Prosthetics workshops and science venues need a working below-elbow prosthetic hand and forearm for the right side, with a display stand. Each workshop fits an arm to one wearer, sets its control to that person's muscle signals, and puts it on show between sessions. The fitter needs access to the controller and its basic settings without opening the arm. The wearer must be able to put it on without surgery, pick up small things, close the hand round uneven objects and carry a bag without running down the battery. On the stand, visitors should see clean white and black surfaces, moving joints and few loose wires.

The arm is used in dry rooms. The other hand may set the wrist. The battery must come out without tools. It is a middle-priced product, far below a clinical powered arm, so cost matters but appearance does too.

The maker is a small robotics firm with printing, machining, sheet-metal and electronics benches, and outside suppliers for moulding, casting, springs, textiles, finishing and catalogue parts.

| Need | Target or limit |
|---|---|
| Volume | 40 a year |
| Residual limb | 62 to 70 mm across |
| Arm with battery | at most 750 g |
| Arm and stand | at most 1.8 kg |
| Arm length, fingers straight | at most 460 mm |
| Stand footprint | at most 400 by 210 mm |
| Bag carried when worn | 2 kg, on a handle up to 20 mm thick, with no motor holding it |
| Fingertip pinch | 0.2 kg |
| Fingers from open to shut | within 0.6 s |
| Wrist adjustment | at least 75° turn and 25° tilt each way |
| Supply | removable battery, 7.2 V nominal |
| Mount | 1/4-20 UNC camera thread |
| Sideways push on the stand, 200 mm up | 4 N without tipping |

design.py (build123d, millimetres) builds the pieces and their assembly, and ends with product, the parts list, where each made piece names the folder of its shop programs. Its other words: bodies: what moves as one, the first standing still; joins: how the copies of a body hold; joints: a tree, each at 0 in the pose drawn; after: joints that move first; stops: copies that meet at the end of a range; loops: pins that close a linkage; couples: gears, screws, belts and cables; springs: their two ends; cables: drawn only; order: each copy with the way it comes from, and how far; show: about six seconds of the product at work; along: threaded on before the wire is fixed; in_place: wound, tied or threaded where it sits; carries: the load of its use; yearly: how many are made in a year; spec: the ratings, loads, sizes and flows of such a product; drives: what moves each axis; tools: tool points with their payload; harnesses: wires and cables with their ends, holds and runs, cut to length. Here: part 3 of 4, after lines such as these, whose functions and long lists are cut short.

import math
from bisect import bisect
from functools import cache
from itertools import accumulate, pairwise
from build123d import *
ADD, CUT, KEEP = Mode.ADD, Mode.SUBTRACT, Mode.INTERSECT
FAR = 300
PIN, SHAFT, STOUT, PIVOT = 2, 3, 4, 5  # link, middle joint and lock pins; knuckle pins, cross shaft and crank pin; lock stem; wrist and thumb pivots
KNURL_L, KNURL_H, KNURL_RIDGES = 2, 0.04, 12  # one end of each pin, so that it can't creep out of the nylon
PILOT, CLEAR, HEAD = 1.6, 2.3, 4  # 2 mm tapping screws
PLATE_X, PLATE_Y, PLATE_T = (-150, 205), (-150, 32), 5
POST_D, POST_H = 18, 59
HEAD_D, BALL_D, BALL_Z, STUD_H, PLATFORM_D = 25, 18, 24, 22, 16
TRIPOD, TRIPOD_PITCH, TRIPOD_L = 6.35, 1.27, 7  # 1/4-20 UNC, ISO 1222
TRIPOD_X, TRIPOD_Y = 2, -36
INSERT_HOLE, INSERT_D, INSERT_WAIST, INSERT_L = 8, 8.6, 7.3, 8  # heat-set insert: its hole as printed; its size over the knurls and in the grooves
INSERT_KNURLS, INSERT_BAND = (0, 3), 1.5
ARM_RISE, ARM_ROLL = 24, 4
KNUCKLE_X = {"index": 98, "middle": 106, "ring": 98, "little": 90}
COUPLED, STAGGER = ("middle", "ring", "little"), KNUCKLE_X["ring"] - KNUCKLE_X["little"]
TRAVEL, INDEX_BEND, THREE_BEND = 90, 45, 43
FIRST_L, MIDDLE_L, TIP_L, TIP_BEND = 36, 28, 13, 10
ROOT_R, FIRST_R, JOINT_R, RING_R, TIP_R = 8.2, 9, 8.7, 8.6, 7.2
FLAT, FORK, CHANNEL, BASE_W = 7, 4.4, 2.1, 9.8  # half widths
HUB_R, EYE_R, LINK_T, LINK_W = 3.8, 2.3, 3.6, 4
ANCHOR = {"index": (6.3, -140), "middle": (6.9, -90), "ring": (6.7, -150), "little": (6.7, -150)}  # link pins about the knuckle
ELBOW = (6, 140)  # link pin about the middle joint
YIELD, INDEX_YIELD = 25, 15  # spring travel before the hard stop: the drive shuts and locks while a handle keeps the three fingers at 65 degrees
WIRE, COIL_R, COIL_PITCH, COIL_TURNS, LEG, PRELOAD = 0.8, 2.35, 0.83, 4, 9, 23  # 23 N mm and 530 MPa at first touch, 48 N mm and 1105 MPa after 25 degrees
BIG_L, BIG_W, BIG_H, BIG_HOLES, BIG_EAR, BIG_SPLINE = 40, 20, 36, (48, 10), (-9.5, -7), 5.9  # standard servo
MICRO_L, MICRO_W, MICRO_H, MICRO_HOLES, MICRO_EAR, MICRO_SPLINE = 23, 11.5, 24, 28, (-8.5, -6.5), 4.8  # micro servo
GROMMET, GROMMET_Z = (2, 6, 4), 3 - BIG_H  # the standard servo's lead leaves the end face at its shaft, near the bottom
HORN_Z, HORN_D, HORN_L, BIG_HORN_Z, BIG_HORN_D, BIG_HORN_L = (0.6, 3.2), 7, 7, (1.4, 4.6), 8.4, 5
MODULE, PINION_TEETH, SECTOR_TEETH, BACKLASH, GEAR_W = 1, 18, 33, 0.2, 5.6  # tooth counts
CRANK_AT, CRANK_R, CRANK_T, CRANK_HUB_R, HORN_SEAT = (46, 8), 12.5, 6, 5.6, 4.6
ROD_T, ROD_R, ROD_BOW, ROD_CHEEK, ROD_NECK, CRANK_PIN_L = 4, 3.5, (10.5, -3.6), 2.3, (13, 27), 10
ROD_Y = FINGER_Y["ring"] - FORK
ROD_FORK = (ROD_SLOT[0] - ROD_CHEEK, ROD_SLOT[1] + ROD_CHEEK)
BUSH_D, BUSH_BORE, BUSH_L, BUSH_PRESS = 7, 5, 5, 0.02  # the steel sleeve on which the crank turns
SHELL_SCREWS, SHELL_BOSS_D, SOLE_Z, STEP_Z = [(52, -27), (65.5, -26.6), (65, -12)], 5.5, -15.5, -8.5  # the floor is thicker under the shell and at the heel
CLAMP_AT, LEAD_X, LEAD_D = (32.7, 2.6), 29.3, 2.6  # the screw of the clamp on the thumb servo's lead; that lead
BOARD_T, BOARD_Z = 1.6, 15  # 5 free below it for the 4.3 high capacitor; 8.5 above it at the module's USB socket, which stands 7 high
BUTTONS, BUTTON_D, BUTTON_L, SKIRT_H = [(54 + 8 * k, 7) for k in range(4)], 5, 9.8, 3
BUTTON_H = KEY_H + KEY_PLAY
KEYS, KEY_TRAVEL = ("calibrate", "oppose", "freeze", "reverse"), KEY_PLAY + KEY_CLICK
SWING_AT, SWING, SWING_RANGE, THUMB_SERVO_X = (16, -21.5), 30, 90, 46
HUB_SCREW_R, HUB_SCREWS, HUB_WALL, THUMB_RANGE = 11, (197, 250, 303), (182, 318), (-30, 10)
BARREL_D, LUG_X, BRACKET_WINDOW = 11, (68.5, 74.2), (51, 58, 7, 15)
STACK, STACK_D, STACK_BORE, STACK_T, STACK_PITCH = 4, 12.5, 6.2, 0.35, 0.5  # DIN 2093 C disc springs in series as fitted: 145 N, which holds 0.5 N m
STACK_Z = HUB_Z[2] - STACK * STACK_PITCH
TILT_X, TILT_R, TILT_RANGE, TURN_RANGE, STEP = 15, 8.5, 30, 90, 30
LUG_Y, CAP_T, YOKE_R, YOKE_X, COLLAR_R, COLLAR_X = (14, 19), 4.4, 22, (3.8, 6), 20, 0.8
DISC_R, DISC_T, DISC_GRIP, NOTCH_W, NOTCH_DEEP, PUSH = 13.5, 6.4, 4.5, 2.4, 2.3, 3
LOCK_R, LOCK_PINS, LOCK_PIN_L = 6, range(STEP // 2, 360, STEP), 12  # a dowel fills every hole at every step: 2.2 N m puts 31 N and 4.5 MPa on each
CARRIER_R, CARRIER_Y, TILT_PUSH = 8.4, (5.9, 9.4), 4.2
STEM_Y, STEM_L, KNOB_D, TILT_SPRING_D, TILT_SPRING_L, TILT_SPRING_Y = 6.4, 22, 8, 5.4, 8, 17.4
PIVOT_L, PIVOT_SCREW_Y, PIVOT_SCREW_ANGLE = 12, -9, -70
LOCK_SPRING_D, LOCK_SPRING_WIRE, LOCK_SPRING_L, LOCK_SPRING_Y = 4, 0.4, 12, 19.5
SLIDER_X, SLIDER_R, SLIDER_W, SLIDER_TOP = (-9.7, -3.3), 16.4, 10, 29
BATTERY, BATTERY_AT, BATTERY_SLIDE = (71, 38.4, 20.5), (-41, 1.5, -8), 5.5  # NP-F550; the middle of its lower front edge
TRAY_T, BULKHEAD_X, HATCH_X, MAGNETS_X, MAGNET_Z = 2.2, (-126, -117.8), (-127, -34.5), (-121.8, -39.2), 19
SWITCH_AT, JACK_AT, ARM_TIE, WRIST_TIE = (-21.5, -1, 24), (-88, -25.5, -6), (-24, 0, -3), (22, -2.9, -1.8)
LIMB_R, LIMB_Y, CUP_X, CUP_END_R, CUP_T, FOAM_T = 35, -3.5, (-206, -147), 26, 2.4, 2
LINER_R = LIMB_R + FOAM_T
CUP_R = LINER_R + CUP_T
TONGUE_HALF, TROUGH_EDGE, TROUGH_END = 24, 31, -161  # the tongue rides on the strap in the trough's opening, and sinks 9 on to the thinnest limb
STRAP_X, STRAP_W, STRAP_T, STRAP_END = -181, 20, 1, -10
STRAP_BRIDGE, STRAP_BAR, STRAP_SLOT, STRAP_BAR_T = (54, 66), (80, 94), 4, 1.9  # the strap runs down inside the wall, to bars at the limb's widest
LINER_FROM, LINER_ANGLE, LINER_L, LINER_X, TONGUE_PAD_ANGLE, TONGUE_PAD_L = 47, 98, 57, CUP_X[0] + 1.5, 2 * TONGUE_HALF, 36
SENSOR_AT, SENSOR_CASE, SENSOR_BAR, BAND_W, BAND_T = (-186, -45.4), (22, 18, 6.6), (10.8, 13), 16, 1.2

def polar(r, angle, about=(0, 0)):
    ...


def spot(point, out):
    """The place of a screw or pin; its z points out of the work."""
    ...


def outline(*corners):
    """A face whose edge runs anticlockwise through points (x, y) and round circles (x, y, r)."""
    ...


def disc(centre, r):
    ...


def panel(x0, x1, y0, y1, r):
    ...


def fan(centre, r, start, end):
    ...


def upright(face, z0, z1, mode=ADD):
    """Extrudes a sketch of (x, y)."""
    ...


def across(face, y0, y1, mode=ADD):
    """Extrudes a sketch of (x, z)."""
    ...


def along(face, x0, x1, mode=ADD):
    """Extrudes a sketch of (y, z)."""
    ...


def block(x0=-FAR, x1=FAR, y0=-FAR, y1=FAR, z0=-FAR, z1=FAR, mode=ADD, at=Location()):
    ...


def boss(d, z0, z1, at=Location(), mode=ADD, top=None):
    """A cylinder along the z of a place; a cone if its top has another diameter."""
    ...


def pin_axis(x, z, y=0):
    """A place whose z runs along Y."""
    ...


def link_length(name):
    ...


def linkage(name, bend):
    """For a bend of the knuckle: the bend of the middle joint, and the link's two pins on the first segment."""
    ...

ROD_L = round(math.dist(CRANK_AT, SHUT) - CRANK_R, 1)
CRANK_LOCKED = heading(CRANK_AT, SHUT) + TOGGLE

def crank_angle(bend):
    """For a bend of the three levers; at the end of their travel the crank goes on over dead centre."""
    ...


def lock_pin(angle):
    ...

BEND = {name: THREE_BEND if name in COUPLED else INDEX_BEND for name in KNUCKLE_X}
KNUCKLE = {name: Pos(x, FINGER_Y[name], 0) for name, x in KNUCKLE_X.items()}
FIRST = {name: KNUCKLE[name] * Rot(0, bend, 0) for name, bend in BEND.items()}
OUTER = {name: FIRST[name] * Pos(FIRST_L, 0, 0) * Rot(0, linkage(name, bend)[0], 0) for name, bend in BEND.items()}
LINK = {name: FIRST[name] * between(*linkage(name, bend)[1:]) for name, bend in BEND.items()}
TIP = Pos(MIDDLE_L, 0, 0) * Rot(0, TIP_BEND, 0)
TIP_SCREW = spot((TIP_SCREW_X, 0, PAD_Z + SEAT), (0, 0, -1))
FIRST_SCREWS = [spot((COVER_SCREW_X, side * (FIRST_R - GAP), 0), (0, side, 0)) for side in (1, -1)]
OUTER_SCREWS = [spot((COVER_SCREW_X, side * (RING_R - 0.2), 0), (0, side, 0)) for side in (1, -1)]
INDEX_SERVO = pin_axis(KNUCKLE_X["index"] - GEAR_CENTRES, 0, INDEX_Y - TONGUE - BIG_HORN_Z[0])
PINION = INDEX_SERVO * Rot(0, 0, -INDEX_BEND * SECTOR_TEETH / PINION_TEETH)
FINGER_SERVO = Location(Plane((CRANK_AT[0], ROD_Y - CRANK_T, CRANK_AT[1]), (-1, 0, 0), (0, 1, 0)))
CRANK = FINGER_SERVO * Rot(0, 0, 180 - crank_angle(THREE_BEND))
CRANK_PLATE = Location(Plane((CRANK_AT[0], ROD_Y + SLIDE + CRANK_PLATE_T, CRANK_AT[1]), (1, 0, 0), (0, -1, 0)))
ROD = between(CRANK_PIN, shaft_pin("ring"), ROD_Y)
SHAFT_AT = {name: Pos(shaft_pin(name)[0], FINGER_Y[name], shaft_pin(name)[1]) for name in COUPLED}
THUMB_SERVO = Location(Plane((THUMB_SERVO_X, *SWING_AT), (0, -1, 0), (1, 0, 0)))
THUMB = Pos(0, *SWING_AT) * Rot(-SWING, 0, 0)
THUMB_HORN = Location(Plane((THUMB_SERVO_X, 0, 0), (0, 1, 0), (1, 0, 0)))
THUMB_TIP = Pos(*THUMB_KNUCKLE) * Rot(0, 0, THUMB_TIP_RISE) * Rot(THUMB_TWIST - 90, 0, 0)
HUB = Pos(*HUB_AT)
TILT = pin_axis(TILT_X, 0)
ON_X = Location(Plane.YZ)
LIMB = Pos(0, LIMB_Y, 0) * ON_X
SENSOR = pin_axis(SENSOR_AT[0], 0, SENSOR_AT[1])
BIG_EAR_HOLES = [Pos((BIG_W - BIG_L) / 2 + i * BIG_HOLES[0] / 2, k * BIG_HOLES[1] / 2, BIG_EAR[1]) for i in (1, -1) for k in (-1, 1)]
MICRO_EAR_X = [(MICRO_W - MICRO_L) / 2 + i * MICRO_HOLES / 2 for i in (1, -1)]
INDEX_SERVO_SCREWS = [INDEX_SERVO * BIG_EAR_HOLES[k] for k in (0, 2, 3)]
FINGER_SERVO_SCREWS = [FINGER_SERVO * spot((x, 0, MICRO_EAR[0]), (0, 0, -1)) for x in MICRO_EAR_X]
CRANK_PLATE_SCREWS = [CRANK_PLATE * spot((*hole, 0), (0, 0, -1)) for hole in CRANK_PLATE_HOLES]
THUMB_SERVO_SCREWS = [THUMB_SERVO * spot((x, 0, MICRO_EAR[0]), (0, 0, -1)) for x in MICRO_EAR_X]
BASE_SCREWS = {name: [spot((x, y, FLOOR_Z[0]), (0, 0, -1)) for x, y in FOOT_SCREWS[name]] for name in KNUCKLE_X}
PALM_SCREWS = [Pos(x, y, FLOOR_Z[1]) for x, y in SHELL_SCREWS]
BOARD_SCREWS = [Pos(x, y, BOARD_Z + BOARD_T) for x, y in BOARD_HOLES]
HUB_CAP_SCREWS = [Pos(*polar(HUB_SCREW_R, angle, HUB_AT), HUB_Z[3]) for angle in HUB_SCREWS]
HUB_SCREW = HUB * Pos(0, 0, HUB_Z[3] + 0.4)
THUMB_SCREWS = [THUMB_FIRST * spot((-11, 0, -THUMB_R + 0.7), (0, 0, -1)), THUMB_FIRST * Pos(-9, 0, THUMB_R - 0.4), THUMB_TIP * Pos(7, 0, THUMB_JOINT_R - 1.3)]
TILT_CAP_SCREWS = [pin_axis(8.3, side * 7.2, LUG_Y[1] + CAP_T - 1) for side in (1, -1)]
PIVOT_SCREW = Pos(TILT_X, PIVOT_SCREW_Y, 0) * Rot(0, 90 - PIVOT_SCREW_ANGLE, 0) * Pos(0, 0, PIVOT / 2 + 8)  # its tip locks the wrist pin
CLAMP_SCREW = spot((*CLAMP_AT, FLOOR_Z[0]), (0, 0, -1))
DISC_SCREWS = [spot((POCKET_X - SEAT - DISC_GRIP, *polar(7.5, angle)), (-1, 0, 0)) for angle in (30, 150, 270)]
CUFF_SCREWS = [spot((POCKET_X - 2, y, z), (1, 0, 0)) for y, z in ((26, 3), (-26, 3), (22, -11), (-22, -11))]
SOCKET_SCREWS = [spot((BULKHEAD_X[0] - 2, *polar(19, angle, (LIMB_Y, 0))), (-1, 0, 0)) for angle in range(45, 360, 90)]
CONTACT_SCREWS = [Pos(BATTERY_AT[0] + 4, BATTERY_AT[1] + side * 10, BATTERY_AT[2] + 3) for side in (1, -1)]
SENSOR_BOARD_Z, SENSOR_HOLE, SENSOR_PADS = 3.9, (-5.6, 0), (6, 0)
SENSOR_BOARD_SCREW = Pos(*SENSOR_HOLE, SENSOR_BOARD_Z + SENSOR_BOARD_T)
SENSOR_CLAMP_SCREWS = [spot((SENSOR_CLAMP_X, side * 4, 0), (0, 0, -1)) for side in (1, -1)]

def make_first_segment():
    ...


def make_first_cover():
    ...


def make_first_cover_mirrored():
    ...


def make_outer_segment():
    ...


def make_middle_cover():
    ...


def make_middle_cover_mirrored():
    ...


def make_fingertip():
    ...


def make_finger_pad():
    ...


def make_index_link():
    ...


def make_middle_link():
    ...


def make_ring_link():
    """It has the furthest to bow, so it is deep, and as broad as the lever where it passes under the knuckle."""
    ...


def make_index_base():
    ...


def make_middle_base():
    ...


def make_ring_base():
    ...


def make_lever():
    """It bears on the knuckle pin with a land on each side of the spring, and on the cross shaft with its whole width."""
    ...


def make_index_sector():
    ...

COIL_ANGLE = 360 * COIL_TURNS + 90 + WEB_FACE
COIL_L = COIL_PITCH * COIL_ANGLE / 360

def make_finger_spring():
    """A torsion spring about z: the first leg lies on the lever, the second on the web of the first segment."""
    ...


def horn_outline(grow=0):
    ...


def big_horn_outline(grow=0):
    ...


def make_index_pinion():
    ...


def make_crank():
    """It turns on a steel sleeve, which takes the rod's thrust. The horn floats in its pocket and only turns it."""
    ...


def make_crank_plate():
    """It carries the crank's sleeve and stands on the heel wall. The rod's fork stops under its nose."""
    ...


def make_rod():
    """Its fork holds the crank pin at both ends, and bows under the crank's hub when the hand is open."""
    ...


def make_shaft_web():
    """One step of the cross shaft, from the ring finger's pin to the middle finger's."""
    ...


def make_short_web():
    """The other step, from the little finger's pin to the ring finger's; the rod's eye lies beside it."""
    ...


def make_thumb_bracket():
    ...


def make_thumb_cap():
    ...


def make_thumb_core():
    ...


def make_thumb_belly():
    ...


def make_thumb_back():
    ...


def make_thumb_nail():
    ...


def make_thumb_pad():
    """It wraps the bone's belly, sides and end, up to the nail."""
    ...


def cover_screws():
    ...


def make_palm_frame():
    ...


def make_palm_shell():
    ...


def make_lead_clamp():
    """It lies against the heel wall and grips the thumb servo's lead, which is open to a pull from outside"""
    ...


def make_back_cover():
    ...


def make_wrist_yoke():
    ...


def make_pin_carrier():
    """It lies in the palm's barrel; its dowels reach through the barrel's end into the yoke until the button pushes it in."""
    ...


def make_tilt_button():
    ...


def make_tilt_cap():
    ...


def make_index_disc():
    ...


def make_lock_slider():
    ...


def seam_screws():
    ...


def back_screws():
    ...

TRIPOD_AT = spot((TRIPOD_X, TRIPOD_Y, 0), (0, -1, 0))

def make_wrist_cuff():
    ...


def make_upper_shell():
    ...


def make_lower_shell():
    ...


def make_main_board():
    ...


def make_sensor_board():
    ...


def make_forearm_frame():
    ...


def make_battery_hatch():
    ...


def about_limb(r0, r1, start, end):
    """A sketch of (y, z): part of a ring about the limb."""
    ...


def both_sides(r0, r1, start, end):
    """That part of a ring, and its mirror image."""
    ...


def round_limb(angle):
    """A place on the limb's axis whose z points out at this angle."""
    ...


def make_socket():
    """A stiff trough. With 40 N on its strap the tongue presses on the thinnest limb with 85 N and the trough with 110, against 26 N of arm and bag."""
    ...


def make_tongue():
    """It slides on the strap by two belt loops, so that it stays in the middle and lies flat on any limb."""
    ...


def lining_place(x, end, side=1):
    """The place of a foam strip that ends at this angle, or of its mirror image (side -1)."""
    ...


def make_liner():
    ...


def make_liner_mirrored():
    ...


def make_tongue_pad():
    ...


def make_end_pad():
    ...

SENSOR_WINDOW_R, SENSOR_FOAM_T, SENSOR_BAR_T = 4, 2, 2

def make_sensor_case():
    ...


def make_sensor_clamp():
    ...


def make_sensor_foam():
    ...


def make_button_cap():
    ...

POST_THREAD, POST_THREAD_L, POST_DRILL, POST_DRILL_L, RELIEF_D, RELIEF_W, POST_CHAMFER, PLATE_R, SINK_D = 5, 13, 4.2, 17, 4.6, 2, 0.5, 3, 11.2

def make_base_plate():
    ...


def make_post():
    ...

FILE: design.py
# ---------------------------------------------------------------- bought parts
def make_head_body():
    with BuildPart() as head:
        boss(HEAD_D, 0, BALL_Z + 13)
        fillet(head.edges().sort_by(Axis.Z)[-1], 10)
        chamfer(head.edges().sort_by(Axis.Z)[0], 2)
        clamp = spot((0, 0, 15), (0.25, -1, 0))
        boss(8, 10, HEAD_D / 2 + 2, clamp)
        with BuildSketch(Plane(clamp).offset(HEAD_D / 2)):
            RegularPolygon(1.5, 6, major_radius=False)
        extrude(amount=2, mode=CUT)
        with Locations((0, 0, BALL_Z)):
            Sphere(BALL_D / 2 + 0.03, mode=CUT)
        across(fan((0, BALL_Z - 8), 30, 50, 108), -4.7, 4.7, CUT)
        boss(TRIPOD, 0, TRIPOD_L + 2, mode=CUT)
    return head.part


def make_head_ball():
    with BuildPart() as ball:
        Sphere(BALL_D / 2)
        boss(8.6, 0, STUD_H - 6)
        boss(8.6, STUD_H - 8, STUD_H - 4, top=PLATFORM_D)
        boss(PLATFORM_D, STUD_H - 4, STUD_H)
        boss(TRIPOD, STUD_H, STUD_H + TRIPOD_L)
    return ball.part


def make_big_servo():
    x1 = BIG_W / 2
    with BuildPart() as case:
        upright(panel(x1 - BIG_L, x1, -x1, x1, 1), -BIG_H, 0)
        upright(panel(x1 - BIG_L - 7, x1 + 7, -9, 9, 1), *BIG_EAR)
        boss(13, 0, 1)
        along(panel(-GROMMET[1] / 2, GROMMET[1] / 2, GROMMET_Z - GROMMET[2] / 2, GROMMET_Z + GROMMET[2] / 2, 0.8), x1, x1 + GROMMET[0])
        boss(BIG_SPLINE + 0.06, -6, 1, mode=CUT)
        for hole in BIG_EAR_HOLES:
            boss(2.6, -3, 0, hole, CUT)  # with its grommet and eyelet
    return case.part


def make_micro_servo():
    x1 = MICRO_W / 2
    with BuildPart() as case:
        upright(panel(x1 - MICRO_L, x1, -x1, x1, 0.8), -MICRO_H, -4)
        upright(panel(MICRO_EAR_X[1] - 2, MICRO_EAR_X[0] + 2, -x1, x1, 0.8), *MICRO_EAR)
        upright(disc((0, 0), x1 - 0.1) + disc((-6, 0), 2.8), -4, 0)
        boss(MICRO_SPLINE + 0.06, -4, 0, mode=CUT)
        for x in MICRO_EAR_X:
            boss(2.2, *MICRO_EAR, Pos(x, 0), CUT)
    return case.part


def make_spline(d, z0, z1, thread):
    with BuildPart() as output:
        boss(d, z0, z1)
        boss(thread, z0 + 1, z1, mode=CUT)
    return output.part


def make_horn(shape, heights, spline, hole):
    with BuildPart() as horn:
        upright(shape, *heights)
        boss(spline, heights[0], heights[1] - 0.8, mode=CUT)
        boss(hole, *heights, mode=CUT)
    return horn.part


def cross_recess(top, size):
    for angle in (0, 90):
        block(-size / 2, size / 2, -size / 9, size / 9, top - size / 3, top + 1, CUT, Rot(0, 0, angle))


def make_countersunk_screw(length):
    with BuildPart() as screw:
        boss(0.2, -length, 2.4 - length, top=PIN)
        boss(PIN, 2.4 - length, -1)
        boss(PIN, -1, 0, top=HEAD)
        cross_recess(0, 2)
    return screw.part


def make_pan_screw(length, d=2, head=3.8, height=1.66, point=1.6):
    with BuildPart() as screw:
        boss(head, 0, height)
        fillet(screw.edges().sort_by(Axis.Z)[-1], height / 2)
        boss(d, point - length, 0)
        boss(d - point, -length, point - length, top=d)
        cross_recess(height, d)
    return screw.part


def make_post_screw():
    with BuildPart() as screw:
        boss(POST_THREAD, -16, -3.1)
        boss(POST_THREAD, -3.1, 0, top=SINK_D)
        with BuildSketch():
            RegularPolygon(1.5, 6, major_radius=False)
        extrude(amount=-2.2, mode=CUT)
    return screw.part


def make_pin(d, length, head=0, knurled=True):
    with BuildPart() as pin:
        boss(d, 0, length)
        chamfer(pin.edges().filter_by(GeomType.CIRCLE).sort_by(Axis.Z)[bool(head):], d / 10)
        if knurled:
            with BuildSketch(Plane.XY.offset(length - d / 10 - KNURL_L)):
                with PolarLocations(d / 2 - 2 * KNURL_H, KNURL_RIDGES, 10):
                    RegularPolygon(3 * KNURL_H, 4)
            extrude(amount=KNURL_L - KNURL_H)
        if head:
            boss(head, -1, 0)
    return pin.part


def make_insert():
    with BuildPart() as insert:
        boss(INSERT_WAIST, 0, INSERT_L)
        boss(INSERT_HOLE, INSERT_KNURLS[-1] + 2 * INSERT_BAND, INSERT_L)
        for z in INSERT_KNURLS:
            boss(INSERT_D, z, z + INSERT_BAND)
        boss(TRIPOD, 0, INSERT_L, mode=CUT)
    return insert.part


def make_ring(outside, inside, height):
    with BuildPart() as ring:
        boss(outside, 0, height)
        if inside:
            Hole(inside / 2)
    return ring.part


def make_sleeve():
    with BuildPart() as sleeve:
        boss(BUSH_D, 0, BUSH_L)
        chamfer(sleeve.edges().filter_by(GeomType.CIRCLE), 0.15)
        Hole(BUSH_BORE / 2)
    return sleeve.part


def make_disc_spring():
    inner, outer = STACK_BORE / 2, STACK_D / 2
    with BuildPart() as spring:
        revolve(Plane.XZ * outline((inner, STACK_PITCH - STACK_T), (outer, 0), (outer, STACK_T), (inner, STACK_PITCH)), Axis.Z)
    return spring.part


def make_lock_spring():
    return make_ring(LOCK_SPRING_D, LOCK_SPRING_D - 2 * LOCK_SPRING_WIRE, LOCK_SPRING_L)


def make_tilt_spring():
    return make_ring(TILT_SPRING_D, TILT_SPRING_D - 2 * LOCK_SPRING_WIRE, TILT_SPRING_L)


CONTACTS = [Pos(0, side * 15.5, 4) * ON_X for side in (1, -1)]


def make_battery():
    with BuildPart() as pack:
        block(-BATTERY[0], 0, -BATTERY[1] / 2, BATTERY[1] / 2, 0, BATTERY[2])
        fillet(pack.edges().filter_by(Axis.X).group_by(Axis.Z)[-1], 7)
        for place in CONTACTS:
            boss(2.4, -6, 0, place, CUT)
    return pack.part


def make_contact_block():
    with BuildPart() as contacts:
        block(0, 6, -19, 19, 0, 8)
        block(0.8, y0=-12.5, y1=12.5, z0=3, mode=CUT)
        for place in CONTACTS:
            boss(2.4, -5, 9, place)
    return contacts.part


def make_switch():
    with BuildPart() as switch:
        block(-6.75, 6.75, -4.25, 4.25, -11, 0)
        upright(panel(-7.5, 7.5, -5.25, 5.25, 1), 0, 1.5)
        across(outline((-5, 1.5), (5, 1.5), (5, 4.2), (0, 2.6), (-5, 2.2)), -3.3, 3.3)
        across(outline((-7.3, -2.05), (-6.7, -6), (6.7, -6), (7.3, -2.05)), -2, 2)  # its snap barbs
        for y in (-2.5, 2.5):
            block(-1.4, 1.4, y - 0.3, y + 0.3, -15.5, -11)
    return switch.part


def make_jack():
    with BuildPart() as jack:
        boss(8, -13, 0)
        boss(6, 0, 4.5)
        boss(3.55, -10, 4.5, mode=CUT)
        for x in (-2.5, 0, 2.5):
            block(x - 0.2, x + 0.2, -1, 1, -16, -13)
    return jack.part


def make_sensor_plug():
    with BuildPart() as plug:
        boss(3.5, -14, 0)
        boss(7.5, 0, 13)
        boss(7.5, 13, 20, top=4.5)
    return plug.part


def make_band():
    """Each end is looped round a bar of the sensor's case."""
    top = SENSOR_AT[1] + SENSOR_CASE[2]
    with BuildPart() as band:
        along(about_limb(LIMB_R - BAND_T, LIMB_R, -163, 163), -BAND_W / 2, BAND_W / 2)
        for side in (1, -1):
            z0, z1 = sorted(side * z for z in SENSOR_BAR)
            along(panel(top - SENSOR_BAR_T - BAND_T, top + 3.4, z0 - BAND_T, z1 + BAND_T, 1), -BAND_W / 2, BAND_W / 2)
            block(y0=top - SENSOR_BAR_T, y1=top, z0=z0, z1=z1, mode=CUT)
    return band.part


def make_strap():
    """From an eye round one bar of the trough, over the tongue, round the other bar and back on itself."""
    (first, last), foot, top, centre, half = STRAP_BAR, STRAP_BRIDGE[0] - 1.5, TONGUE_HALF + 1, (LIMB_Y, 0), STRAP_W / 2
    with BuildPart() as strap:
        along(about_limb(CUP_R, CUP_R + 2 * STRAP_T, -top, top) - about_limb(CUP_R + STRAP_T, FAR, -90, STRAP_END), -half, half)
        for side, t in ((1, 2 * STRAP_T), (-1, STRAP_T)):
            slope = [(CUP_R, top), (CUP_R + t, top), (LINER_R, foot), (LINER_R - t, foot)][::side]
            along(outline(*(polar(r, side * angle, centre) for r, angle in slope)), -half, half)
            along(about_limb(LINER_R - t, LINER_R, *sorted((side * foot, side * first))), -half, half)
        along(both_sides(LINER_R - STRAP_T, LINER_R + STRAP_BAR_T + STRAP_T, first - 1.5, last + 1.5), -half, half)
        along(both_sides(LINER_R, LINER_R + STRAP_BAR_T, first, last), -half, half, CUT)
    return strap.part


# ---------------------------------------------------------------- assembly
BALL = Pos(0, 0, PLATE_T + POST_H + BALL_Z) * Rot(0, ARM_RISE, 0) * Location(Plane((0, 0, 0), (-1, 0, 0), (0, 1, 0))) * Rot(ARM_ROLL, 0, 0)
ARM = BALL * Pos(-TRIPOD_X, STUD_H - TRIPOD_Y, 0)
FINGERS = list(KNUCKLE_X)
SPRING = Location(Plane((0, -COIL_L / 2, 0), (-1, 0, 0), (0, 1, 0)))
JACK = Location(Plane(JACK_AT, (0, 0, 1), (-1, 0, 0)))

# Screws and pins, by piece and by what they hold
HARDWARE = {
    "Countersunk screw 2x5": {"sensor clamp": [SENSOR * s for s in SENSOR_CLAMP_SCREWS]},
    "Countersunk screw 2x6": {
        **{f"{n} first covers": [FIRST[n] * s for s in FIRST_SCREWS] for n in FINGERS},
        **{f"{n} outer covers": [OUTER[n] * s for s in (*OUTER_SCREWS, TIP * TIP_SCREW)] for n in FINGERS},
        "forearm back": back_screws()},
    "Countersunk screw 2x8": {
        **{f"{n} base": [KNUCKLE[n] * s for s in BASE_SCREWS[n]] for n in FINGERS},
        "thumb cap": [THUMB * s for s in HUB_CAP_SCREWS], "thumb belly": [THUMB * THUMB_SCREWS[0]], "thumb nail": [THUMB * THUMB_SCREWS[2]],
        "tilt cap": TILT_CAP_SCREWS, "seam": seam_screws(), "socket": SOCKET_SCREWS, "wrist pin lock": [PIVOT_SCREW], "lead clamp": [CLAMP_SCREW]},
    "Countersunk screw 2x10": {"index disc": DISC_SCREWS, "thumb back": [THUMB * THUMB_SCREWS[1]], "thumb hub": [THUMB * HUB_SCREW]},
    "Pan screw 2x5": {"sensor board": [SENSOR * SENSOR_BOARD_SCREW]},
    "Pan screw 2x6": {"palm shell": PALM_SCREWS, "board": BOARD_SCREWS, "finger servo": FINGER_SERVO_SCREWS},
    "Pan screw 2x8": {"index servo": INDEX_SERVO_SCREWS, "crank plate": CRANK_PLATE_SCREWS, "thumb servo": THUMB_SERVO_SCREWS, "contacts": CONTACT_SCREWS, "back cover": cover_screws()},
    "Pan screw 2x10": {"cuff": CUFF_SCREWS},
    "Horn screw M2": {"crank": [CRANK * Pos(0, 0, HORN_Z[1])], "thumb horn": [THUMB * THUMB_HORN * Pos(0, 0, HORN_SEAT)]},
    "Horn screw M3": {"pinion": [PINION * Pos(0, 0, BIG_HORN_Z[0] + GEAR_W)]},
    "Pin 3x20": {f"{n} knuckle pin": [KNUCKLE[n] * pin_axis(0, 0, -10)] for n in FINGERS},
    "Pin 2x20": {f"{n} anchor pin": [KNUCKLE[n] * pin_axis(*polar(*ANCHOR[n]), -10)] for n in COUPLED[1:]},
    "Pin 2x14": {f"{n} joint pin": [FIRST[n] * pin_axis(FIRST_L, 0, -FLAT)] for n in FINGERS},
    "Pin 2x10": {"index anchor pin": [KNUCKLE["index"] * pin_axis(*polar(*ANCHOR["index"]), -LINK_T / 2)]},
    "Pin 2x8": {**{f"{n} link pin": [OUTER[n] * pin_axis(*polar(*ELBOW), -4)] for n in FINGERS},
                "middle anchor pin": [KNUCKLE["middle"] * pin_axis(*polar(*ANCHOR["middle"]), -4)]},
    "Pivot pin": {"thumb pin": [spot((LUG_X[1] - PIVOT_L, *SWING_AT), (1, 0, 0))]},
    "Wrist pin": {"wrist pin": [spot((TILT_X, PIVOT_L - LUG_Y[1], 0), (0, -1, 0))]},
    "Lock pin": {"lock pins": [lock_pin(a) * Pos(0, 0, CARRIER_Y[0]) for a in LOCK_PINS]},
}


def places(piece):
    return [ARM * place for group in HARDWARE[piece].values() for place in group]


def copies(shape, locations):
    return [place * shape for place in locations]


if __name__ == "__main__":
    firsts, outers = ([ARM * place for place in joint.values()] for joint in (FIRST, OUTER))
    micro_horn = make_horn(horn_outline(), HORN_Z, MICRO_SPLINE, CLEAR)
    micro_output = make_spline(MICRO_SPLINE, -4, HORN_Z[1] - 0.8, 2)
    slider_springs = [Pos(sum(SLIDER_X) / 2, side * LOCK_SPRING_Y, -LOCK_SPRING_L / 2) for side in (1, -1)]
    assembly = Compound(children=[
        make_base_plate(),  # Base plate-1
        Rot(180, 0, 0) * make_post_screw(),  # Post screw-1
        Pos(0, 0, PLATE_T) * make_post(),  # Post-1
        Pos(0, 0, PLATE_T + POST_H) * make_head_body(),  # Ball head body-1
        BALL * Rot(-90, 0, 0) * make_head_ball(),  # Ball head stud-1
        ARM * TRIPOD_AT * Rot(180, 0, 0) * make_insert(),  # Tripod insert-1
        ARM * make_forearm_frame(),  # Forearm frame-1
        ARM * make_upper_shell(),  # Upper shell-1
        ARM * make_lower_shell(),  # Lower shell-1
        ARM * make_battery_hatch(),  # Battery hatch-1
        *copies(make_ring(6, 0, 3), [ARM * Pos(x, 0, z) for z in (MAGNET_Z - 3, MAGNET_Z) for x in MAGNETS_X]),  # Magnet
        ARM * Pos(*BATTERY_AT) * make_battery(),  # Battery-1
        ARM * Pos(*BATTERY_AT) * make_contact_block(),  # Contact block-1
        ARM * Pos(*SWITCH_AT) * make_switch(),  # Power switch-1
        ARM * JACK * make_jack(),  # Sensor jack-1
        ARM * JACK * Pos(0, 0, 2) * make_ring(8, 6, 2),  # Jack nut-1
        ARM * JACK * Pos(0, 0, 4.5) * make_sensor_plug(),  # Sensor plug-1
        ARM * make_socket(),  # Socket-1
        ARM * lining_place(LINER_X, LINER_FROM + LINER_ANGLE) * make_liner(),  # Liner-1
        ARM * lining_place(LINER_X, LINER_FROM + LINER_ANGLE, -1) * make_liner_mirrored(),  # Liner mirrored-1
        ARM * make_tongue(),  # Tongue-1
        ARM * lining_place(STRAP_X - TONGUE_PAD_L / 2, TONGUE_HALF) * make_tongue_pad(),  # Tongue pad-1
        ARM * Pos(STRAP_X, 0, 0) * make_strap(),  # Socket strap-1
        ARM * Pos(BULKHEAD_X[0] - 2 - FOAM_T, 0, 0) * LIMB * make_end_pad(),  # End pad-1
        ARM * Pos(SENSOR_AT[0], 0, 0) * make_band(),  # Sensor band-1
        ARM * SENSOR * make_sensor_case(),  # Sensor case-1
        ARM * SENSOR * make_sensor_clamp(),  # Sensor clamp-1
        ARM * SENSOR * Pos(0, 0, SENSOR_BOARD_Z) * make_sensor_board(),  # Sensor board-1
        ARM * SENSOR * Pos(0, 0, SENSOR_CASE[2]) * make_sensor_foam(),  # Sensor foam-1
        ARM * make_wrist_cuff(),  # Wrist cuff-1
        ARM * make_wrist_yoke(),  # Wrist yoke-1
        ARM * make_index_disc(),  # Index disc-1
        ARM * make_lock_slider(),  # Lock slider-1
        *copies(make_lock_spring(), [ARM * place for place in slider_springs]),  # Lock spring
        ARM * make_pin_carrier(),  # Pin carrier-1
        ARM * TILT * Pos(0, 0, STEM_Y) * make_pin(STOUT, STEM_L),  # Lock stem-1
        ARM * TILT * Pos(0, 0, TILT_SPRING_Y) * make_tilt_spring(),  # Tilt spring-1
        ARM * TILT * make_tilt_button(),  # Tilt button-1
        ARM * make_tilt_cap(),  # Tilt cap-1
        ARM * make_palm_frame(),  # Palm frame-1
        ARM * make_palm_shell(),  # Palm shell-1
        ARM * make_lead_clamp(),  # Lead clamp-1
        ARM * make_back_cover(),  # Back cover-1
        ARM * Pos(0, 0, BOARD_Z) * make_main_board(),  # Main board-1
        *copies(make_button_cap(), [ARM * Pos(x, y, BOARD_Z + BOARD_T + BUTTON_H) for x, y in BUTTONS]),  # Button cap
        ARM * INDEX_SERVO * make_big_servo(),  # Index servo-1
        ARM * PINION * make_spline(BIG_SPLINE, -6, BIG_HORN_Z[1] - 0.8, 3),  # Index servo output-1
        ARM * PINION * make_horn(big_horn_outline(), BIG_HORN_Z, BIG_SPLINE, 3.2),  # Index horn-1
        ARM * PINION * make_index_pinion(),  # Index pinion-1
        ARM * FIRST["index"] * make_index_sector(),  # Index sector-1
        ARM * FINGER_SERVO * make_micro_servo(),  # Finger servo-1
        ARM * CRANK * micro_output,  # Finger servo output-1
        ARM * CRANK * micro_horn,  # Micro horn-1
        ARM * CRANK * make_crank(),  # Crank-1
        ARM * CRANK_PLATE * make_crank_plate(),  # Crank plate-1
        ARM * CRANK_PLATE * make_sleeve(),  # Crank sleeve-1
        ARM * ROD * spot((0, (sum(ROD_FORK) + CRANK_PIN_L) / 2, 0), (0, -1, 0)) * make_pin(SHAFT, CRANK_PIN_L),  # Crank pin-1
        ARM * ROD * make_rod(),  # Rod-1
        ARM * SHAFT_AT["ring"] * make_shaft_web(),  # Shaft web-1
        ARM * SHAFT_AT["little"] * make_short_web(),  # Short web-1
        ARM * SHAFT_AT["middle"] * spot((0, 5.3, 0), (0, -1, 0)) * make_pin(SHAFT, 18),  # Middle shaft pin-1
        ARM * SHAFT_AT["ring"] * spot((0, 12.4, 0), (0, -1, 0)) * make_pin(SHAFT, 28),  # Ring shaft pin-1
        ARM * SHAFT_AT["little"] * pin_axis(0, 0, -4.8) * make_pin(SHAFT, 16),  # Little shaft pin-1
        *copies(make_lever(), firsts[1:]),  # Lever
        *copies(make_finger_spring(), [place * SPRING for place in firsts]),  # Finger spring
        ARM * KNUCKLE["index"] * make_index_base(),  # Index base-1
        ARM * KNUCKLE["middle"] * make_middle_base(),  # Middle base-1
        *copies(make_ring_base(), [ARM * KNUCKLE[n] for n in ("ring", "little")]),  # Ring base
        ARM * LINK["index"] * make_index_link(),  # Index link-1
        ARM * LINK["middle"] * make_middle_link(),  # Middle link-1
        *copies(make_ring_link(), [ARM * LINK[n] for n in ("ring", "little")]),  # Ring link
        *copies(make_first_segment(), firsts),  # First segment
        *copies(make_first_cover(), firsts),  # First cover
        *copies(make_first_cover_mirrored(), firsts),  # First cover mirrored
        *copies(make_outer_segment(), outers),  # Outer segment
        *copies(make_middle_cover(), outers),  # Middle cover
        *copies(make_middle_cover_mirrored(), outers),  # Middle cover mirrored
        *copies(make_fingertip(), [place * TIP for place in outers]),  # Fingertip
        *copies(make_finger_pad(), [place * TIP for place in outers]),  # Finger pad
        ARM * THUMB_SERVO * make_micro_servo(),  # Thumb servo-1
        ARM * THUMB * THUMB_HORN * micro_output,  # Thumb servo output-1
        ARM * THUMB * THUMB_HORN * micro_horn,  # Micro horn-2
        ARM * THUMB * make_thumb_bracket(),  # Thumb bracket-1
        ARM * THUMB * make_thumb_cap(),  # Thumb cap-1
        *copies(make_disc_spring(), [ARM * THUMB * HUB * Pos(0, 0, STACK_Z + (k + k % 2) * STACK_PITCH) * Rot(180 * (k % 2), 0, 0) for k in range(STACK)]),  # Disc spring
        ARM * THUMB * make_thumb_core(),  # Thumb core-1
        ARM * THUMB * make_thumb_belly(),  # Thumb belly-1
        ARM * THUMB * make_thumb_back(),  # Thumb back-1
        ARM * THUMB * make_thumb_nail(),  # Thumb nail-1
        ARM * THUMB * THUMB_TIP * make_thumb_pad(),  # Thumb pad-1
        *copies(make_countersunk_screw(5), places("Countersunk screw 2x5")),  # Countersunk screw 2x5
        *copies(make_countersunk_screw(6), places("Countersunk screw 2x6")),  # Countersunk screw 2x6
        *copies(make_countersunk_screw(8), places("Countersunk screw 2x8")),  # Countersunk screw 2x8
        *copies(make_countersunk_screw(10), places("Countersunk screw 2x10")),  # Countersunk screw 2x10
        *copies(make_pan_screw(5), places("Pan screw 2x5")),  # Pan screw 2x5
        *copies(make_pan_screw(6), places("Pan screw 2x6")),  # Pan screw 2x6
        *copies(make_pan_screw(8), places("Pan screw 2x8")),  # Pan screw 2x8
        *copies(make_pan_screw(10), places("Pan screw 2x10")),  # Pan screw 2x10
        *copies(make_pan_screw(5, 2, 4, 1.6, 0.3), places("Horn screw M2")),  # Horn screw M2
        *copies(make_pan_screw(8, 3, 5.6, 2.4, 0.4), places("Horn screw M3")),  # Horn screw M3
        *copies(make_pin(SHAFT, 20), places("Pin 3x20")),  # Pin 3x20
        *copies(make_pin(PIN, 20), places("Pin 2x20")),  # Pin 2x20
        *copies(make_pin(PIN, 14), places("Pin 2x14")),  # Pin 2x14
        *copies(make_pin(PIN, 10), places("Pin 2x10")),  # Pin 2x10
        *copies(make_pin(PIN, 8), places("Pin 2x8")),  # Pin 2x8
        *copies(make_pin(PIVOT, PIVOT_L), places("Pivot pin")),  # Pivot pin
        *copies(make_pin(PIVOT, PIVOT_L, knurled=False), places("Wrist pin")),  # Wrist pin
        *copies(make_pin(PIN, LOCK_PIN_L, knurled=False), places("Lock pin")),  # Lock pin
    ])


# ---------------------------------------------------------------- product
def at(x=0, y=0, z=0, place=Location()):
    """A point of the arm, in the product's frame."""
    return list((ARM * place * Pos(x, y, z)).position)


def by_limb(x, angle, r):
    return at(x, 0, r, round_limb(angle))


def way(x=0, y=0, z=0, place=Location()):
    frame = Plane(ARM * place)
    return list((frame.x_dir * x + frame.y_dir * y + frame.z_dir * z).normalized())


def hardware(*groups):
    """The copies of these groups of screws or pins, with their places."""
    return {f"{piece}-{k}": place for piece, sets in HARDWARE.items()
            for k, (group, place) in enumerate(((group, place) for group, members in sets.items() for place in members), 1) if group in groups}


def put(names, direction, travel=40):
    return {"put": [names] if isinstance(names, str) else names, "from": direction, "travel": travel}


def steer(name, *moves, place=Location()):
    """A step of several moves, from the piece's place outward."""
    return {"put": [name], "path": [[round(math.hypot(*move) * v, 4) for v in way(*move, place)] for move in moves]}


def drive_in(*groups, travel=22):
    return [put(name, way(z=1, place=place), travel) for name, place in hardware(*groups).items()]


def group(name, first, *steps):
    return {"group": name, "steps": [{"put": [first] if isinstance(first, str) else first}, *steps]}


def hinge(name, on, moves, place, span=None, axis=(0, 1, 0), **more):
    return {"name": name, "type": "hinge", "on": on, "moves": moves, "at": at(place=place), "axis": way(*axis, place),
            **({"range": [round(v, 1) for v in span]} if span else {}), **more}


def made(finish, *names, material="PA12", **more):
    return {name: {"folder": name.lower().replace(" ", "_"), "material": material, "finish": finish, **more} for name in names}


def unit(name, material, finish, grams, *threads):
    return {"bought": name, "material": material, "finish": finish, "grams": grams, **({"threads": list(threads)} if threads else {})}


def knurled_pin(d, length):
    return unit(f"straight hinge pin {d} x {length}, hardened and ground, one end knurled", "stainless steel 420", "stainless steel", round(0.0062 * d * d * length, 2))


def thread(male, d, pitch, z0, z1):
    return {"male": male, "d": d, "pitch": pitch, "from": [0, 0, z0], "to": [0, 0, z1]}


def grip(seconds, index, three, swing, passive=None):
    return {"move": {**EMPTY_HANDED, **(passive or {}), "index knuckle": index - INDEX_BEND, "thumb swing": swing - SWING,
                     "finger crank": round(crank_angle(THREE_BEND) - crank_angle(three), 1)}, "seconds": seconds}


def servo_lead(servo, header, amps, outlet, out, row, via, holds=None):
    """A servo's own lead, cut to length and crimped anew."""
    name = {"Finger": "THREE"}.get(servo, servo.upper())
    return {"name": f"{servo} servo lead", "after": "Main board-1",
            "ends": {"servo": {"on": f"{servo} servo-1", "by": "lead", "at": at(*outlet), "out": way(*out), "row": way(*row)},
                     "header": {"board": "Main board-1", "ref": header, "keyed": "a numbered label on each plug, 1 to 3 from the wrist"}},
            "holds": holds or {}, "runs": [["servo", *via, "header"]],
            "wires": [[net, f"servo.{k}", f"header.{k}", f"AWG26 {colour}", load]
                      for k, (net, colour, load) in enumerate(((name, "orange", 0.01), (f"V{name}", "red", amps), (f"RET_{name}", "brown", amps)), 1)]}


EMPTY_HANDED = {"wrist turn": 0, "wrist tilt": 0, **{f"{n} yield": 0 for n in FINGERS}}
SENSOR_CORES = (("VCC", "red"), ("MUSCLE", "white"), ("GND", "black"))
BASE = {"index": "Index base-1", "middle": "Middle base-1", "ring": "Ring base-1", "little": "Ring base-2"}
LINKS = {"index": "Index link-1", "middle": "Middle link-1", "ring": "Ring link-1", "little": "Ring link-2"}
DRIVER = {"index": "Index sector-1", "middle": "Lever-1", "ring": "Lever-2", "little": "Lever-3"}
BAG, HOOK = 20, [f"First segment-{FINGERS.index(n) + 1}" for n in COUPLED]
LINERS = ("Liner-1", "Liner mirrored-1")
DISC_SPRINGS = [f"Disc spring-{k}" for k in range(1, STACK + 1)]
BIG_SERVO = "standard servo 40 x 20 x 36, metal gears, two ball bearings, 180 degrees, 4.8 to 6 V, 0.25 N m, 1 A"
MICRO_SERVO = "micro servo 23 x 11.5 x 24, metal gears, 180 degrees, 4.8 to 6 V, 0.16 N m, 0.6 A"
STRONG_SERVO = "coreless micro servo 23 x 11.5 x 24, steel gears, two ball bearings, 180 degrees, 4.8 to 6 V, 0.45 N m, 1.2 A"
BALL_HEAD = "mini camera ball head with clamp screw, 1/4-20, 2 kg"

LEG_TIP = (*polar(LEG + 1, -90 - COIL_ANGLE, polar(COIL_R, -COIL_ANGLE)), COIL_L)

bodies, joints, joins, loops, stops, springs, finger_groups = {}, [], [], [], [], [], []
for k, n in enumerate(FINGERS, 1):
    first, outer, now, gives = FIRST[n], OUTER[n], linkage(n, BEND[n])[0], YIELD if n in COUPLED else INDEX_YIELD
    bodies[f"{n} first"] = [f"First segment-{k}", f"First cover-{k}", f"First cover mirrored-{k}", *hardware(f"{n} first covers", f"{n} joint pin")]
    bodies[f"{n} driver"] = [DRIVER[n], f"Finger spring-{k}"]
    bodies[f"{n} outer"] = [f"Outer segment-{k}", f"Middle cover-{k}", f"Middle cover mirrored-{k}", f"Fingertip-{k}", f"Finger pad-{k}", *hardware(f"{n} outer covers", f"{n} link pin")]
    bodies[f"{n} link"] = [LINKS[n]]
    others = {joint: 0 for joint in EMPTY_HANDED if joint != f"{n} yield"}
    joints += [hinge(f"{n} knuckle", "palm", f"{n} driver", KNUCKLE[n], (-BEND[n], TRAVEL - BEND[n]), after=EMPTY_HANDED if n in COUPLED else {**EMPTY_HANDED, "thumb swing": -SWING}),
               hinge(f"{n} yield", f"{n} driver", f"{n} first", KNUCKLE[n], (-gives, 0), after={**others, f"{n} knuckle": 0}),
               hinge(f"{n} middle joint", f"{n} first", f"{n} outer", outer, (-now, linkage(n, TRAVEL)[0] - now), after=EMPTY_HANDED),
               hinge(f"{n} link", "palm", f"{n} link", LINK[n])]
    stops += [{"joint": f"{n} yield", "at": end, "between": [f"First segment-{k}", DRIVER[n]]} for end in (-gives, 0)]
    springs.append({"copy": f"Finger spring-{k}", "from": [f"{n} driver", at(COIL_R, LEG, 0, first * SPRING)], "to": [f"{n} first", at(*LEG_TIP, first * SPRING)]})
    loops.append({"between": [f"{n} link", f"{n} outer"], "at": at(link_length(n), place=LINK[n]), "axis": way(y=1)})
    joins += [[pin, seat, "press"] for seat, pins in ((BASE[n], ("knuckle", "anchor")), (f"First segment-{k}", ("joint",)), (f"Outer segment-{k}", ("link",)))
              for pin in hardware(*(f"{n} {kind} pin" for kind in pins))]
    joins.append([f"Finger pad-{k}", f"Fingertip-{k}", "glue"])
    finger_groups += [
        group(f"{n} tip", f"Outer segment-{k}", put(LINKS[n], way(-1, place=LINK[n])), *drive_in(f"{n} link pin"),
              put(f"Middle cover-{k}", way(y=1)), put(f"Middle cover mirrored-{k}", way(y=-1)), put(f"Fingertip-{k}", way(1, place=outer * TIP)),
              *drive_in(f"{n} outer covers"), put(f"Finger pad-{k}", way(z=-1, place=outer * TIP))),
        group(f"{n} driver", DRIVER[n], put(f"Finger spring-{k}", way(1, place=first))),
        group(n, f"First segment-{k}", put(f"@{n} tip", way(0.15, 0, -1, first)), *drive_in(f"{n} joint pin"),
              put(f"@{n} driver", way(-1, place=first)), put(f"First cover-{k}", way(y=1)), put(f"First cover mirrored-{k}", way(y=-1)), *drive_in(f"{n} first covers"),
              put(BASE[n], way(-1) if n in COUPLED else way(y=1)), *drive_in(f"{n} knuckle pin", f"{n} anchor pin"))]

product = {
    "name": "Printed prosthetic hand and forearm on its display stand",
    "yearly": 40,
    "pieces": {
        **made("black plastic", "Forearm frame", "Socket", "Tongue", "Sensor case", "Sensor clamp", "Pin carrier", "Wrist yoke", "Index disc", "Lock slider", "Tilt button", "Tilt cap",
               "Palm frame", "Lead clamp", "Button cap", "Crank", "Rod", "Shaft web", "Short web", "Lever", "First segment", "Outer segment", "Thumb bracket", "Thumb cap", "Thumb core"),
        **made("black plastic", "Wrist cuff", set=True),
        **made("white plastic", "Index pinion", "Index sector", "Index base", "Middle base", "Ring base", "Index link", "Middle link", "Ring link"),
        **made("white paint", "Upper shell", "Lower shell", "Battery hatch", "Palm shell", "Back cover", "First cover", "First cover mirrored",
               "Middle cover", "Middle cover mirrored", "Fingertip", "Thumb belly", "Thumb back", "Thumb nail"),
        **made("#38383a rubber", "Finger pad", "Thumb pad", material="rubber NBR"),
        **made("dark grey foam", "Liner", "Liner mirrored", "Tongue pad", "End pad", "Sensor foam", material="foam"),
        **made("spring steel", "Finger spring", "Lock spring", "Tilt spring", material="spring steel"),
        **made("green", "Main board", "Sensor board", material="FR4"),
        **made("aluminium", "Crank plate", material="aluminium 5052-H32"),
        **made("gloss black paint", "Base plate", material="aluminium 5052-H32"),
        **made("black paint", "Post", material="aluminium 6061-T6",
               threads=[thread(True, TRIPOD, TRIPOD_PITCH, POST_H + RELIEF_W, POST_H + TRIPOD_L), thread(False, POST_THREAD, 0.8, 0, POST_THREAD_L)]),
        "Ball head body": unit(BALL_HEAD, "aluminium", "black paint", 36, thread(False, TRIPOD, TRIPOD_PITCH, 0, TRIPOD_L + 2)),
        "Ball head stud": unit(BALL_HEAD, "aluminium", "black paint", 14, thread(True, TRIPOD, TRIPOD_PITCH, STUD_H, STUD_H + TRIPOD_L)),
        "Tripod insert": unit("heat-set insert 1/4-20 x 8, 8.6 over its knurls, for a hole of 8", "brass", "brass", 1.5, thread(False, TRIPOD, TRIPOD_PITCH, 0, INSERT_L)),
        "Battery": unit("lithium-ion camera battery NP-F550, 7.2 V 2.2 Ah, with protection circuit and thermistor", "ABS", "dark grey plastic", 95),
        "Contact block": unit("NP-F battery contact block, two pins, 5 A", "ABS", "black plastic", 3),
        "Power switch": unit("snap-in rocker switch KCD11, 15 x 10.5, 3 A", "PA6", "black plastic", 2),
        "Sensor jack": unit("3.5 mm three-pole panel jack", "brass", "nickel", 3, thread(True, 6, 0.5, 0, 4.5)),
        "Jack nut": unit("knurled ring nut M6 x 0.5", "brass", "nickel", 0.4, thread(False, 6, 0.5, 0, 2)),
        "Sensor plug": unit("3.5 mm three-pole jack plug", "PVC", "black plastic", 3),
        "Sensor band": unit("elastic armband, 16 mm webbing with hook-and-loop ends", "fabric", "black fabric", 4),
        "Socket strap": unit("hook-and-loop cinch strap, 20 mm webbing", "fabric", "black fabric", 3),
        "Index servo": unit(BIG_SERVO, "ABS", "black plastic", 53),
        "Index servo output": unit(BIG_SERVO, "brass", "brass", 2, thread(False, 3, 0.5, BIG_HORN_Z[1] - 0.8, -5)),
        "Finger servo": unit(STRONG_SERVO, "aluminium", "black paint", 19),
        "Thumb servo": unit(MICRO_SERVO, "PC", "#1b2f86 plastic", 12.5),
        **{f"{name} servo output": unit(servo, metal, metal, 0.8, thread(False, 2, 0.4, HORN_Z[1] - 0.8, -3))
           for name, servo, metal in (("Finger", STRONG_SERVO, "steel"), ("Thumb", MICRO_SERVO, "brass"))},
        "Crank sleeve": unit(f"ground spacer sleeve {BUSH_D} x {BUSH_BORE} x {BUSH_L}, hardened", "stainless steel 420", "stainless steel", 0.7),
        "Index horn": unit("nylon horn for a 5.9 mm spline, four arms cut short", "PA6", "white plastic", 0.3),
        "Micro horn": unit("nylon horn for a 4.8 mm spline, one arm cut short", "PA6", "white plastic", 0.2),
        "Disc spring": unit("disc spring DIN 2093 C 12.5 x 6.2 x 0.35, 0.8 high when free", "spring steel", "spring steel", 0.25),
        "Magnet": {"bought": "MAGNET 6x3"}, "Post screw": {"bought": "ISO10642 M5x16"},
        **{f"Countersunk screw 2x{length}": {"bought": f"WOOD 2x{length}"} for length in (5, 6, 8, 10)},
        **{f"Pan screw 2x{length}": {"bought": f"TAPPING 2x{length}"} for length in (5, 6, 8, 10)},
        "Horn screw M2": {"bought": "ISO7045 M2x5"}, "Horn screw M3": {"bought": "ISO7045 M3x8"},
        **{f"Pin 2x{length}": knurled_pin(PIN, length) for length in (8, 10, 14, 20)},
        "Pin 3x20": knurled_pin(SHAFT, 20), "Middle shaft pin": knurled_pin(SHAFT, 18), "Ring shaft pin": knurled_pin(SHAFT, 28),
        "Pivot pin": knurled_pin(PIVOT, PIVOT_L), "Lock stem": knurled_pin(STOUT, STEM_L), "Crank pin": knurled_pin(SHAFT, CRANK_PIN_L),
        "Little shaft pin": knurled_pin(SHAFT, 16),
        "Wrist pin": {"bought": f"ISO2338 {PIVOT}x{PIVOT_L}"}, "Lock pin": {"bought": f"ISO2338 {PIN}x{LOCK_PIN_L}"},
    },
    "bodies": {
        "forearm": ["Base plate-1", "Forearm frame-1"],  # with the stand, whose ball head stays clamped
        "slider": ["Lock slider-1"],
        "yoke": ["Wrist yoke-1", "Index disc-1", "Tilt cap-1", "Tilt spring-1", *hardware("index disc", "tilt cap")],
        "button": ["Tilt button-1", "Lock stem-1", "Pin carrier-1", *hardware("lock pins")],
        "palm": ["Palm frame-1", "Palm shell-1", "Back cover-1", "Main board-1", "Index servo-1", "Finger servo-1", "Thumb servo-1", "Lead clamp-1",
                 "Crank plate-1", "Crank sleeve-1", *BASE.values(),
                 *hardware("palm shell", "board", "back cover", "index servo", "finger servo", "crank plate", "thumb servo", "thumb pin", "wrist pin", "wrist pin lock", "lead clamp",
                           *(f"{n} {what}" for n in FINGERS for what in ("base", "knuckle pin", "anchor pin")))],
        "pinion": ["Index servo output-1", "Index horn-1", "Index pinion-1", *hardware("pinion")],
        "crank": ["Finger servo output-1", "Micro horn-1", "Crank-1", *hardware("crank")],
        "rod": ["Rod-1", "Crank pin-1"],
        **{f"{key} button": [f"Button cap-{k}"] for k, key in enumerate(KEYS, 1)},
        "cross shaft": ["Shaft web-1", "Short web-1", "Middle shaft pin-1", "Ring shaft pin-1", "Little shaft pin-1"],
        "thumb bracket": ["Thumb servo output-1", "Micro horn-2", "Thumb bracket-1", "Thumb cap-1", *DISC_SPRINGS, *hardware("thumb horn", "thumb cap", "thumb hub")],
        "thumb": ["Thumb core-1", "Thumb belly-1", "Thumb back-1", "Thumb nail-1", "Thumb pad-1", *hardware("thumb belly", "thumb back", "thumb nail")],
        **bodies,
    },
    "joins": [
        *joins,
        ["Wrist cuff-1", "Tripod insert-1", "stake"],  # heat-staked: the nylon melts and closes round the knurls
        ["Sensor plug-1", "Sensor jack-1", "press"],  # the jack's contact springs hold it
        ["Power switch-1", "Forearm frame-1", "snap"],
        *([f"Magnet-{k}", "Forearm frame-1" if k < 3 else "Battery hatch-1", "glue"] for k in range(1, 5)),
        ["Magnet-3", "Magnet-1", "magnet"], ["Magnet-4", "Magnet-2", "magnet"],
        *([foam, "Socket-1", "glue"] for foam in (*LINERS, "End pad-1")), ["Tongue pad-1", "Tongue-1", "glue"],
        ["Socket strap-1", "Socket-1", "sew"], ["Sensor band-1", "Sensor case-1", "sew"],  # the fixed end of each is sewn into a loop round its bar
        *(["Sensor band-1", liner, "rests"] for liner in LINERS),
        *([pin, "Pin carrier-1", "press"] for pin in ("Lock stem-1", *hardware("lock pins"))), ["Lock stem-1", "Tilt button-1", "press"],
        ["Sensor foam-1", "Sensor case-1", "glue"], ["Thumb pad-1", "Thumb core-1", "glue"],
        ["Wrist pin-1", "Palm frame-1", "press"], ["Pivot pin-1", "Palm frame-1", "press"], ["Crank pin-1", "Rod-1", "press"], ["Crank sleeve-1", "Crank plate-1", "press"],
        ["Middle shaft pin-1", "Shaft web-1", "press"], ["Ring shaft pin-1", "Shaft web-1", "press"],
        ["Ring shaft pin-1", "Short web-1", "press"], ["Little shaft pin-1", "Short web-1", "press"],
    ],

    "joints": [
        {"name": "turn lock", "type": "slide", "on": "forearm", "moves": "slider", "at": at(sum(SLIDER_X) / 2, 0, 20), "axis": way(z=-1), "range": [0, PUSH]},
        hinge("wrist turn", "forearm", "yoke", Location(), (-TURN_RANGE, TURN_RANGE), (1, 0, 0), after={"turn lock": PUSH}, holds_by=["Lock slider-1", "Index disc-1"]),
        hinge("wrist tilt", "yoke", "palm", Pos(TILT_X, 0, 0), (-TILT_RANGE, TILT_RANGE), after={"tilt lock": TILT_PUSH}, holds_by=["Lock pin-1", "Wrist yoke-1"]),
        {"name": "tilt lock", "type": "slide", "on": "palm", "moves": "button", "at": at(TILT_X, LUG_Y[0]), "axis": way(y=-1), "range": [0, TILT_PUSH]},
        hinge("finger crank", "palm", "crank", Pos(CRANK_AT[0], ROD_Y - CRANK_T, CRANK_AT[1]), [crank_angle(THREE_BEND) - crank_angle(bend) for bend in (TRAVEL, 0)], after=EMPTY_HANDED),
        *joints,
        *({"name": f"{key} button", "type": "slide", "on": "palm", "moves": f"{key} button", "at": at(x, y, BOARD_Z + 9), "axis": way(z=-1), "range": [0, KEY_TRAVEL]}
          for key, (x, y) in zip(KEYS, BUTTONS)),
        hinge("index pinion", "palm", "pinion", INDEX_SERVO, axis=(0, 0, 1)),
        hinge("rod", "crank", "rod", ROD),
        hinge("cross shaft", "ring driver", "cross shaft", SHAFT_AT["ring"]),
        hinge("thumb swing", "palm", "thumb bracket", THUMB * Pos(THUMB_SERVO_X, 0), (-SWING, SWING_RANGE - SWING), (-1, 0, 0)),
        hinge("thumb hinge", "thumb bracket", "thumb", THUMB * HUB, THUMB_RANGE, (0, 0, 1), holds_by=["Disc spring-1", "Thumb core-1"]),
    ],
    "loops": [
        *loops,
        {"between": ["rod", "cross shaft"], "at": at(ROD_L, -ROD_T / 2, place=ROD), "axis": way(y=1)},
        *({"between": ["cross shaft", f"{n} driver"], "at": at(place=SHAFT_AT[n]), "axis": way(y=1)} for n in ("little", "middle")),
    ],
    "couples": [{"follows": "index pinion", "drive": "index knuckle", "ratio": -SECTOR_TEETH / PINION_TEETH, "between": ["Index pinion-1", "Index sector-1"]}],
    "stops": [
        *stops,
        {"joint": "finger crank", "at": round(crank_angle(THREE_BEND) - CRANK_LOCKED, 1), "between": ["Rod-1", "Crank plate-1"]},
        *({"joint": f"{key} button", "at": end, "between": [f"Button cap-{k}", stop]} for k, key in enumerate(KEYS, 1) for end, stop in ((0, "Back cover-1"), (KEY_TRAVEL, "Main board-1"))),
        *({"joint": "turn lock", "at": end, "between": ["Lock slider-1", "Wrist cuff-1"]} for end in (0, PUSH)),
        *({"joint": "tilt lock", "at": end, "between": ["Pin carrier-1", "Palm frame-1"]} for end in (0, TILT_PUSH)),
        *({"joint": "wrist turn", "at": side * TURN_RANGE, "between": ["Index disc-1", "Forearm frame-1"]} for side in (1, -1)),
        *({"joint": "wrist tilt", "at": side * TILT_RANGE, "between": ["Palm frame-1", "Wrist yoke-1"]} for side in (1, -1)),
        *({"joint": "thumb hinge", "at": end, "between": ["Thumb core-1", "Thumb bracket-1"]} for end in THUMB_RANGE),
    ],
    "springs": [
        *springs,
        *({"copy": f"Lock spring-{k}", "from": ["forearm", at(sum(SLIDER_X) / 2, y, -LOCK_SPRING_L / 2)], "to": ["slider", at(sum(SLIDER_X) / 2, y, LOCK_SPRING_L / 2)]}
          for k, y in ((1, LOCK_SPRING_Y), (2, -LOCK_SPRING_Y))),
        {"copy": "Tilt spring-1", "from": ["yoke", at(TILT_X, TILT_SPRING_Y)], "to": ["button", at(TILT_X, TILT_SPRING_Y + TILT_SPRING_L)]},
    ],
    # Peak is the servo's stall torque at 5 V, rated is half of it; the index gears lose 5%, and 0.2 kg on the index pad asks 0.21 N m
    "drives": [
        {"joint": "index knuckle", "by": ["Index servo-1", "Index servo output-1"], "rated": 0.217, "peak": 0.435, "speed": 186},
        {"joint": "finger crank", "by": ["Finger servo-1", "Finger servo output-1"], "rated": 0.225, "peak": 0.45, "speed": 350},
        {"joint": "thumb swing", "by": ["Thumb servo-1", "Thumb servo output-1"], "rated": 0.08, "peak": 0.16, "speed": 500},
    ],
    "carries": [{"on": HOOK, "newtons": BAG}],  # a 2 kg bag in the three fingers; the loads under spec draw it along the hanging arm too
    "tools": [{"on": "Palm frame-1", "at": at(90, 3, -30), "payload_kg": 2}, {"on": "Finger pad-1", "at": at(TIP_L, 0, -TIP_R, OUTER["index"] * TIP), "payload_kg": 0.2}],
    # Supply: battery 7.2 V, through the rocker switch (the only stop) and a 2 A resettable fuse, to J4.
    # Servo rail: 5 V 3 A from the board's converter; at stall the thumb on J1 draws 0.6 A, the three fingers on J2 1.2 A, the index on J3 1 A; a fuse guards each lead against a short.
    # Each servo's return runs through a shunt that the controller reads: it backs a blocked servo off to half its stall current, or turns the rail off.
    # Logic rail: 5 V from the controller module; it feeds the muscle sensor (15 mA) on J5, through the jack. The servos hold their own potentiometers.
    "harnesses": [
        servo_lead("Index", "J3", 1, (INDEX_SERVO * Pos(BIG_W / 2 + GROMMET[0], 0, GROMMET_Z)).position, (1, 0, 0), (0, 0, 1),
                   [60, at(86.7, -9, -1), at(82, -14.5, -2), at(75, -19, -1.5), at(71.5, -23, 5), at(72, -27.5, 13)]),
        servo_lead("Finger", "J2", 1.2, (FINGER_SERVO * Pos(MICRO_W / 2, 0, 4 - MICRO_H)).position, (-1, 0, 0), (0, 0, 1),
                   [52, at(35, -33.5, 10), at(39, -32, 17), at(52, -31, 17.5), at(62, -28, 18)]),
        servo_lead("Thumb", "J1", 0.6, (26, SWING_AT[0] + MICRO_L - MICRO_W / 2, SWING_AT[1]), (0, 1, 0), (0, 0, 1),
                   [61, at(29, 40.5, -14), at(32.5, 33, -6), at(29.5, 17, -6), "clamp", 80, at(29, -10, -6), at(29, -21, -5), at(31.5, -27, 4), at(35, -26, 16), at(42, -26, 21), at(51, -27, 20)],
                   {"clamp": {"by": "Lead clamp-1", "after": "Lead clamp-1", "at": at(LEAD_X, CLAMP_AT[1], STEP_Z + LEAD_D / 2), "along": way(y=-1)}}),
